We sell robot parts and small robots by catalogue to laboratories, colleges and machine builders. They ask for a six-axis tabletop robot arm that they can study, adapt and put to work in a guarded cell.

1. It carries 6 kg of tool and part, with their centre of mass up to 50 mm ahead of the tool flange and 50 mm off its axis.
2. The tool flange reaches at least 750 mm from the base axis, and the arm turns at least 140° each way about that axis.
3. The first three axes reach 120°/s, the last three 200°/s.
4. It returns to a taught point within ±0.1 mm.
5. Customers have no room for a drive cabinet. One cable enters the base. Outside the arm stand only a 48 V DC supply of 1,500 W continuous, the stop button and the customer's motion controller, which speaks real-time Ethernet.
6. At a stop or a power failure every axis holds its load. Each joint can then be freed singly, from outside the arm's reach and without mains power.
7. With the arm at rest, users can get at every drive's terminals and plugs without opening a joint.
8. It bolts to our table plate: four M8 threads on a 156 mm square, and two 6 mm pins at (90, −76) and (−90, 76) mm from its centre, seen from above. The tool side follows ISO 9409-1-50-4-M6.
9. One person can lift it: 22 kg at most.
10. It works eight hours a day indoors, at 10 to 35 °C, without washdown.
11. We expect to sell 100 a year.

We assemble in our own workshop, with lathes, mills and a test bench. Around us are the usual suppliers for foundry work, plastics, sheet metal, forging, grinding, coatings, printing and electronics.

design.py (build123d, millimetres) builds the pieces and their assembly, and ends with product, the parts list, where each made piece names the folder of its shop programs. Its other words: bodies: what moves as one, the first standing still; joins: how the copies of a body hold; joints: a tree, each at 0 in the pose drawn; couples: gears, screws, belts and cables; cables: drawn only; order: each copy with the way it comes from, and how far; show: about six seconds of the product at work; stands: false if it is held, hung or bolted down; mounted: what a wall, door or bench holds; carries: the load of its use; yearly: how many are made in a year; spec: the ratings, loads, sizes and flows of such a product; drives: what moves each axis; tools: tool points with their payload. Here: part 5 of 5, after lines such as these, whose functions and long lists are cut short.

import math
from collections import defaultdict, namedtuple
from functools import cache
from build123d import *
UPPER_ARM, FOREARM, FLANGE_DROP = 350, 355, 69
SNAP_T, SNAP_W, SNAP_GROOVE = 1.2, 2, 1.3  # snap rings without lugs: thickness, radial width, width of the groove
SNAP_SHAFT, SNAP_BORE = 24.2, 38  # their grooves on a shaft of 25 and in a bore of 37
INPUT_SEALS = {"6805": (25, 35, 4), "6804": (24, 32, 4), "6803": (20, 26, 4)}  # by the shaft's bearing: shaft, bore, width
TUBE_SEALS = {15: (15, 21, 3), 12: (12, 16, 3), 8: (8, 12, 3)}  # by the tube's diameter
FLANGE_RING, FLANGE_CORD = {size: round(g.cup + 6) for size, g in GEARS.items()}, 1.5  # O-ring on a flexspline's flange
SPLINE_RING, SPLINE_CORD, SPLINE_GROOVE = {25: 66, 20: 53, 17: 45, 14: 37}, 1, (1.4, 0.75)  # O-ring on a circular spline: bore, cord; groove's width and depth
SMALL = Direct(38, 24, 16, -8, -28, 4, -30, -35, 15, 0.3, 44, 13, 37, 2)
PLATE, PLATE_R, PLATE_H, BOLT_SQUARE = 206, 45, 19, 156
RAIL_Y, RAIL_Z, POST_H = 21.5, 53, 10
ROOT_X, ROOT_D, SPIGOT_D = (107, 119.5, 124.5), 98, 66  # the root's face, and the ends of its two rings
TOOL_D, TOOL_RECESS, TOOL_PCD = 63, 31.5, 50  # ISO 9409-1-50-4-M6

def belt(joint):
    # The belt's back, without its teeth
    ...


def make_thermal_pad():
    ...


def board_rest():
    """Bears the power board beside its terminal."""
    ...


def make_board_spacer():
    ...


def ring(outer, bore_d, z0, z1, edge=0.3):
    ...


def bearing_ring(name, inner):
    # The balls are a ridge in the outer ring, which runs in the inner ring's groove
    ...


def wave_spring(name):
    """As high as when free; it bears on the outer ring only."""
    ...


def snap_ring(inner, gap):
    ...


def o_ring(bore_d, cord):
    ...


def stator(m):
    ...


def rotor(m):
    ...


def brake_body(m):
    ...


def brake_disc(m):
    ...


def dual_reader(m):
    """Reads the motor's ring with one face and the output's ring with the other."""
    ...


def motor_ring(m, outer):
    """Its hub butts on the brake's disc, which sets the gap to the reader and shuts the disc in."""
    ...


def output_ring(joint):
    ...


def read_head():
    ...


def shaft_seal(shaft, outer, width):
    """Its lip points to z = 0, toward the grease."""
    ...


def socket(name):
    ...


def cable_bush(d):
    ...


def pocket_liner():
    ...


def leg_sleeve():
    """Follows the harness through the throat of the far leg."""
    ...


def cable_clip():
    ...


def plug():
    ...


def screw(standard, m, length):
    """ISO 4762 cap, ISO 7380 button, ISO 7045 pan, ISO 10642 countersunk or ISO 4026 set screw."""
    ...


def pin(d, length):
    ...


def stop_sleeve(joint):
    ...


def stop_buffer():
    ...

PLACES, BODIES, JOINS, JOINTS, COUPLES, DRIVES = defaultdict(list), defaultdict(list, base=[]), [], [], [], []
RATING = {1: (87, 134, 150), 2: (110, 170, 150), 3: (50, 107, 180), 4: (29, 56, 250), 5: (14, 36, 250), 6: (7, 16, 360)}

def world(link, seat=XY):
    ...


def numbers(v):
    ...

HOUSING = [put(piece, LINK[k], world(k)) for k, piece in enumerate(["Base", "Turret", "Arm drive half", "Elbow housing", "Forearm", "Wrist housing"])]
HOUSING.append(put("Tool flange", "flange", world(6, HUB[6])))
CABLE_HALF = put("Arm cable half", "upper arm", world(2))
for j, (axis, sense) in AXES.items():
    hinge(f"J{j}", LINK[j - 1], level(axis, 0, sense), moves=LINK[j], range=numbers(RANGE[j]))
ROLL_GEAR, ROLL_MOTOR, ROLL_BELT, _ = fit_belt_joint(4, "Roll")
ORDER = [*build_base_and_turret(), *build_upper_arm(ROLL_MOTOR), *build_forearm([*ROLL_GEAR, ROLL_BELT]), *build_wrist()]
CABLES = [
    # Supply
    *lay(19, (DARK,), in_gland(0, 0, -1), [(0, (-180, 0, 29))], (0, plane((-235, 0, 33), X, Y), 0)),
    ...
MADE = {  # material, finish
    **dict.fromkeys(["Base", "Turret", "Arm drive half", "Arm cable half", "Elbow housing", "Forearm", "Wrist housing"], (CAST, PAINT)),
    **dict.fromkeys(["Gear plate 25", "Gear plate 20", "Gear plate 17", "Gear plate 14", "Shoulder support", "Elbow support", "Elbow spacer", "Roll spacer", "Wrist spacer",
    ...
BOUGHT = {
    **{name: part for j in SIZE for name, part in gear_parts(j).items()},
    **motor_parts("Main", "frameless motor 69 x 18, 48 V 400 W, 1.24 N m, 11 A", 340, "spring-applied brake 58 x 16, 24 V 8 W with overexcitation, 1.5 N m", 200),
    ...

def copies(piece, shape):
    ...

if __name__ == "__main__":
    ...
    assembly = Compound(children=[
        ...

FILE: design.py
        *copies("Bus socket", socket("Bus socket")),  # Bus socket
        *copies("Encoder socket", socket("Encoder socket")),  # Encoder socket
        *copies("Drive post", ring(8, 3.2, 0, POST_H)),  # Drive post
        *copies("Thermal pad", make_thermal_pad()),  # Thermal pad
        *copies("Board rest", board_rest()),  # Board rest
        *copies("Board spacer", make_board_spacer()),  # Board spacer
        *copies("Elbow belt", belt(3)),  # Elbow belt
        *copies("Pocket liner", pocket_liner()),  # Pocket liner
        *copies("Shaft washer", ring(22, 5.3, 0, 1.5)),  # Shaft washer
        *copies("Read head", read_head()),  # Read head
        *copies("Leg sleeve", leg_sleeve()),  # Leg sleeve
        *copies("Cable clip", cable_clip()),  # Cable clip
        *copies("Dowel 5x16", pin(5, 16)),  # Dowel 5x16
        *copies("Elbow output ring", output_ring(3)),  # Elbow output ring
        *copies("Cable bush 19", cable_bush(19)),  # Cable bush 19
        *copies("Roll seal", shaft_seal(SPIGOT_D, SPIGOT_D + 6, 4)),  # Roll seal
        *copies("Roll output ring", output_ring(4)),  # Roll output ring
        *copies("Pitch belt", belt(5)),  # Pitch belt
        *copies("Cable bush 13", cable_bush(13)),  # Cable bush 13
        *copies("Dowel 3x8", pin(3, 8)),  # Dowel 3x8
        *copies("Wrist stator", stator(SMALL)),  # Wrist stator
        *copies("Wrist rotor", rotor(SMALL)),  # Wrist rotor
        *copies("Wrist grommet", ring(5.1, 3.6, 0, 3, 0.2)),  # Wrist grommet
        *copies("Wrist brake", brake_body(SMALL)),  # Wrist brake
        *copies("Wrist brake disc", brake_disc(SMALL)),  # Wrist brake disc
        *copies("Wrist motor ring", motor_ring(SMALL, 28)),  # Wrist motor ring
        *copies("Wrist encoder", dual_reader(SMALL)),  # Wrist encoder
        *copies("Pitch output ring", output_ring(5)),  # Pitch output ring
        *copies("Cable bush 10", cable_bush(10)),  # Cable bush 10
        *copies("Flange seal", shaft_seal(TOOL_D, TOOL_D + 8, 3.5)),  # Flange seal
        *copies("Wrist output ring", output_ring(6)),  # Wrist output ring
        *copies("Plug", plug()),  # Plug
        *copies("Bearing 625 inner", bearing_ring("625", True)),  # Bearing 625 inner
        *copies("Bearing 625 outer", bearing_ring("625", False)),  # Bearing 625 outer
        *copies("Bearing 6803 inner", bearing_ring("6803", True)),  # Bearing 6803 inner
        *copies("Bearing 6803 outer", bearing_ring("6803", False)),  # Bearing 6803 outer
        *copies("Bearing 6804 inner", bearing_ring("6804", True)),  # Bearing 6804 inner
        *copies("Bearing 6804 outer", bearing_ring("6804", False)),  # Bearing 6804 outer
        *copies("Bearing 6805 inner", bearing_ring("6805", True)),  # Bearing 6805 inner
        *copies("Bearing 6805 outer", bearing_ring("6805", False)),  # Bearing 6805 outer
        *copies("Bearing 688 inner", bearing_ring("688", True)),  # Bearing 688 inner
        *copies("Bearing 688 outer", bearing_ring("688", False)),  # Bearing 688 outer
        *copies("Bearing F6702 inner", bearing_ring("F6702", True)),  # Bearing F6702 inner
        *copies("Bearing F6702 outer", bearing_ring("F6702", False)),  # Bearing F6702 outer
        *copies("Bearing 6701 inner", bearing_ring("6701", True)),  # Bearing 6701 inner
        *copies("Bearing 6701 outer", bearing_ring("6701", False)),  # Bearing 6701 outer
        *copies("Bearing MF128 inner", bearing_ring("MF128", True)),  # Bearing MF128 inner
        *copies("Bearing MF128 outer", bearing_ring("MF128", False)),  # Bearing MF128 outer
        *copies("Wave spring 6805", wave_spring("6805")),  # Wave spring 6805
        *copies("Wave spring 6804", wave_spring("6804")),  # Wave spring 6804
        *copies("Wave spring 6803", wave_spring("6803")),  # Wave spring 6803
        *copies("Wave spring 688", wave_spring("688")),  # Wave spring 688
        *copies("Bore snap ring", snap_ring(SNAP_BORE - 2 * SNAP_W, 6)),  # Bore snap ring
        *copies("Shaft snap ring", snap_ring(SNAP_SHAFT, 2)),  # Shaft snap ring
        *copies("Input seal 25", shaft_seal(*INPUT_SEALS["6805"])),  # Input seal 25
        *copies("Input seal 24", shaft_seal(*INPUT_SEALS["6804"])),  # Input seal 24
        *copies("Input seal 20", shaft_seal(*INPUT_SEALS["6803"])),  # Input seal 20
        *copies("Tube seal 15", shaft_seal(*TUBE_SEALS[15])),  # Tube seal 15
        *copies("Tube seal 12", shaft_seal(*TUBE_SEALS[12])),  # Tube seal 12
        *copies("Tube seal 8", shaft_seal(*TUBE_SEALS[8])),  # Tube seal 8
        *copies("Stop pin 10x45", pin(10, 45)),  # Stop pin 10x45
        *copies("Stop pin 8x30", pin(8, 30)),  # Stop pin 8x30
        *copies("Stop pin 6x24", pin(6, 24)),  # Stop pin 6x24
        *copies("Stop pin 5x32", pin(5, 32)),  # Stop pin 5x32
        *copies("Stop sleeve 10", stop_sleeve(1)),  # Stop sleeve 10
        *copies("Stop sleeve 8", stop_sleeve(2)),  # Stop sleeve 8
        *copies("Stop sleeve 6", stop_sleeve(3)),  # Stop sleeve 6
        *copies("Stop buffer", stop_buffer()),  # Stop buffer
        *copies("O-ring 14", o_ring(FLANGE_RING[14], FLANGE_CORD)),  # O-ring 14
        *copies("Spline ring 14", o_ring(SPLINE_RING[14], SPLINE_CORD)),  # Spline ring 14
        *copies("O-ring 17", o_ring(FLANGE_RING[17], FLANGE_CORD)),  # O-ring 17
        *copies("Spline ring 17", o_ring(SPLINE_RING[17], SPLINE_CORD)),  # Spline ring 17
        *copies("O-ring 20", o_ring(FLANGE_RING[20], FLANGE_CORD)),  # O-ring 20
        *copies("Spline ring 20", o_ring(SPLINE_RING[20], SPLINE_CORD)),  # Spline ring 20
        *copies("O-ring 25", o_ring(FLANGE_RING[25], FLANGE_CORD)),  # O-ring 25
        *copies("Spline ring 25", o_ring(SPLINE_RING[25], SPLINE_CORD)),  # Spline ring 25
        *copies("Button screw M3x10", screw("ISO7380", 3, 10)),  # Button screw M3x10
        *copies("Button screw M3x12", screw("ISO7380", 3, 12)),  # Button screw M3x12
        *copies("Button screw M3x8", screw("ISO7380", 3, 8)),  # Button screw M3x8
        *copies("Button screw M5x10", screw("ISO7380", 5, 10)),  # Button screw M5x10
        *copies("Cap screw M2.5x14", screw("ISO4762", 2.5, 14)),  # Cap screw M2.5x14
        *copies("Cap screw M2.5x20", screw("ISO4762", 2.5, 20)),  # Cap screw M2.5x20
        *copies("Cap screw M2x10", screw("ISO4762", 2, 10)),  # Cap screw M2x10
        *copies("Cap screw M2x14", screw("ISO4762", 2, 14)),  # Cap screw M2x14
        *copies("Cap screw M2x16", screw("ISO4762", 2, 16)),  # Cap screw M2x16
        *copies("Cap screw M2x25", screw("ISO4762", 2, 25)),  # Cap screw M2x25
        *copies("Cap screw M2x6", screw("ISO4762", 2, 6)),  # Cap screw M2x6
        *copies("Cap screw M3x10", screw("ISO4762", 3, 10)),  # Cap screw M3x10
        *copies("Cap screw M3x12", screw("ISO4762", 3, 12)),  # Cap screw M3x12
        *copies("Cap screw M3x16", screw("ISO4762", 3, 16)),  # Cap screw M3x16
        *copies("Cap screw M3x25", screw("ISO4762", 3, 25)),  # Cap screw M3x25
        *copies("Cap screw M3x30", screw("ISO4762", 3, 30)),  # Cap screw M3x30
        *copies("Cap screw M3x35", screw("ISO4762", 3, 35)),  # Cap screw M3x35
        *copies("Cap screw M4x12", screw("ISO4762", 4, 12)),  # Cap screw M4x12
        *copies("Cap screw M4x35", screw("ISO4762", 4, 35)),  # Cap screw M4x35
        *copies("Cap screw M5x20", screw("ISO4762", 5, 20)),  # Cap screw M5x20
        *copies("Cap screw M5x30", screw("ISO4762", 5, 30)),  # Cap screw M5x30
        *copies("Countersunk screw M3x10", screw("ISO10642", 3, 10)),  # Countersunk screw M3x10
        *copies("Countersunk screw M3x12", screw("ISO10642", 3, 12)),  # Countersunk screw M3x12
        *copies("Countersunk screw M3x20", screw("ISO10642", 3, 20)),  # Countersunk screw M3x20
        *copies("Countersunk screw M3x8", screw("ISO10642", 3, 8)),  # Countersunk screw M3x8
        *copies("Countersunk screw M4x12", screw("ISO10642", 4, 12)),  # Countersunk screw M4x12
        *copies("Pan screw M3x22", screw("ISO7045", 3, 22)),  # Pan screw M3x22
        *copies("Set screw M2x3", screw("ISO4026", 2, 3)),  # Set screw M2x3
        *copies("Set screw M3x5", screw("ISO4026", 3, 5)),  # Set screw M3x5
    ])

product = {
    "name": "Six-axis arm with drives in its links",
    "yearly": 100,
    "pieces": {name: {"folder": name.lower().replace(" ", "_"), "material": material, "finish": finish} for name, (material, finish) in MADE.items()} | BOUGHT,
    "bodies": dict(BODIES),
    "joins": JOINS,
    "joints": JOINTS,
    "couples": COUPLES,
    "drives": sorted(DRIVES, key=lambda drive: drive["joint"]),
    "tools": [{"on": HOUSING[6], "at": numbers(world(6).from_local_coords((0, 0, -FLANGE_DROP))), "payload_kg": 6}],
    "carries": [{"on": [HOUSING[6]], "newtons": 60}],
    "cables": CABLES,
    "order": ORDER,
    "show": [
        {"move": {"J1": -35, "J2": 42, "J3": 8, "J5": -45}, "seconds": 1.4},
        {"move": {"J1": -35, "J2": 5, "J3": -10, "J5": -10, "J6": 90}, "seconds": 1},
        {"move": {"J1": 30, "J2": -15, "J3": -25, "J4": 100, "J5": -150, "J6": -180}, "seconds": 1.6},
        {"move": {"J1": 135, "J2": 42, "J3": 8, "J4": 0, "J5": -45, "J6": 200}, "seconds": 1.6},
        {"move": {"J1": 0, "J2": 0, "J3": 0, "J5": 0, "J6": 0}, "seconds": 1.4}],
    "stands": False,
    "mounted": [HOUSING[0]],
    "spec": {
        "grams": 16000,
        "volts": 48, "watts": 1500, "mates": [[HOUSING[6], "PCD 50"], [HOUSING[0], f"holes {BOLT_SQUARE}"]],
        "loads": [{"joint": f"J{j}", "newton_metres": peak} for j, (_, peak, _) in RATING.items()]},
}
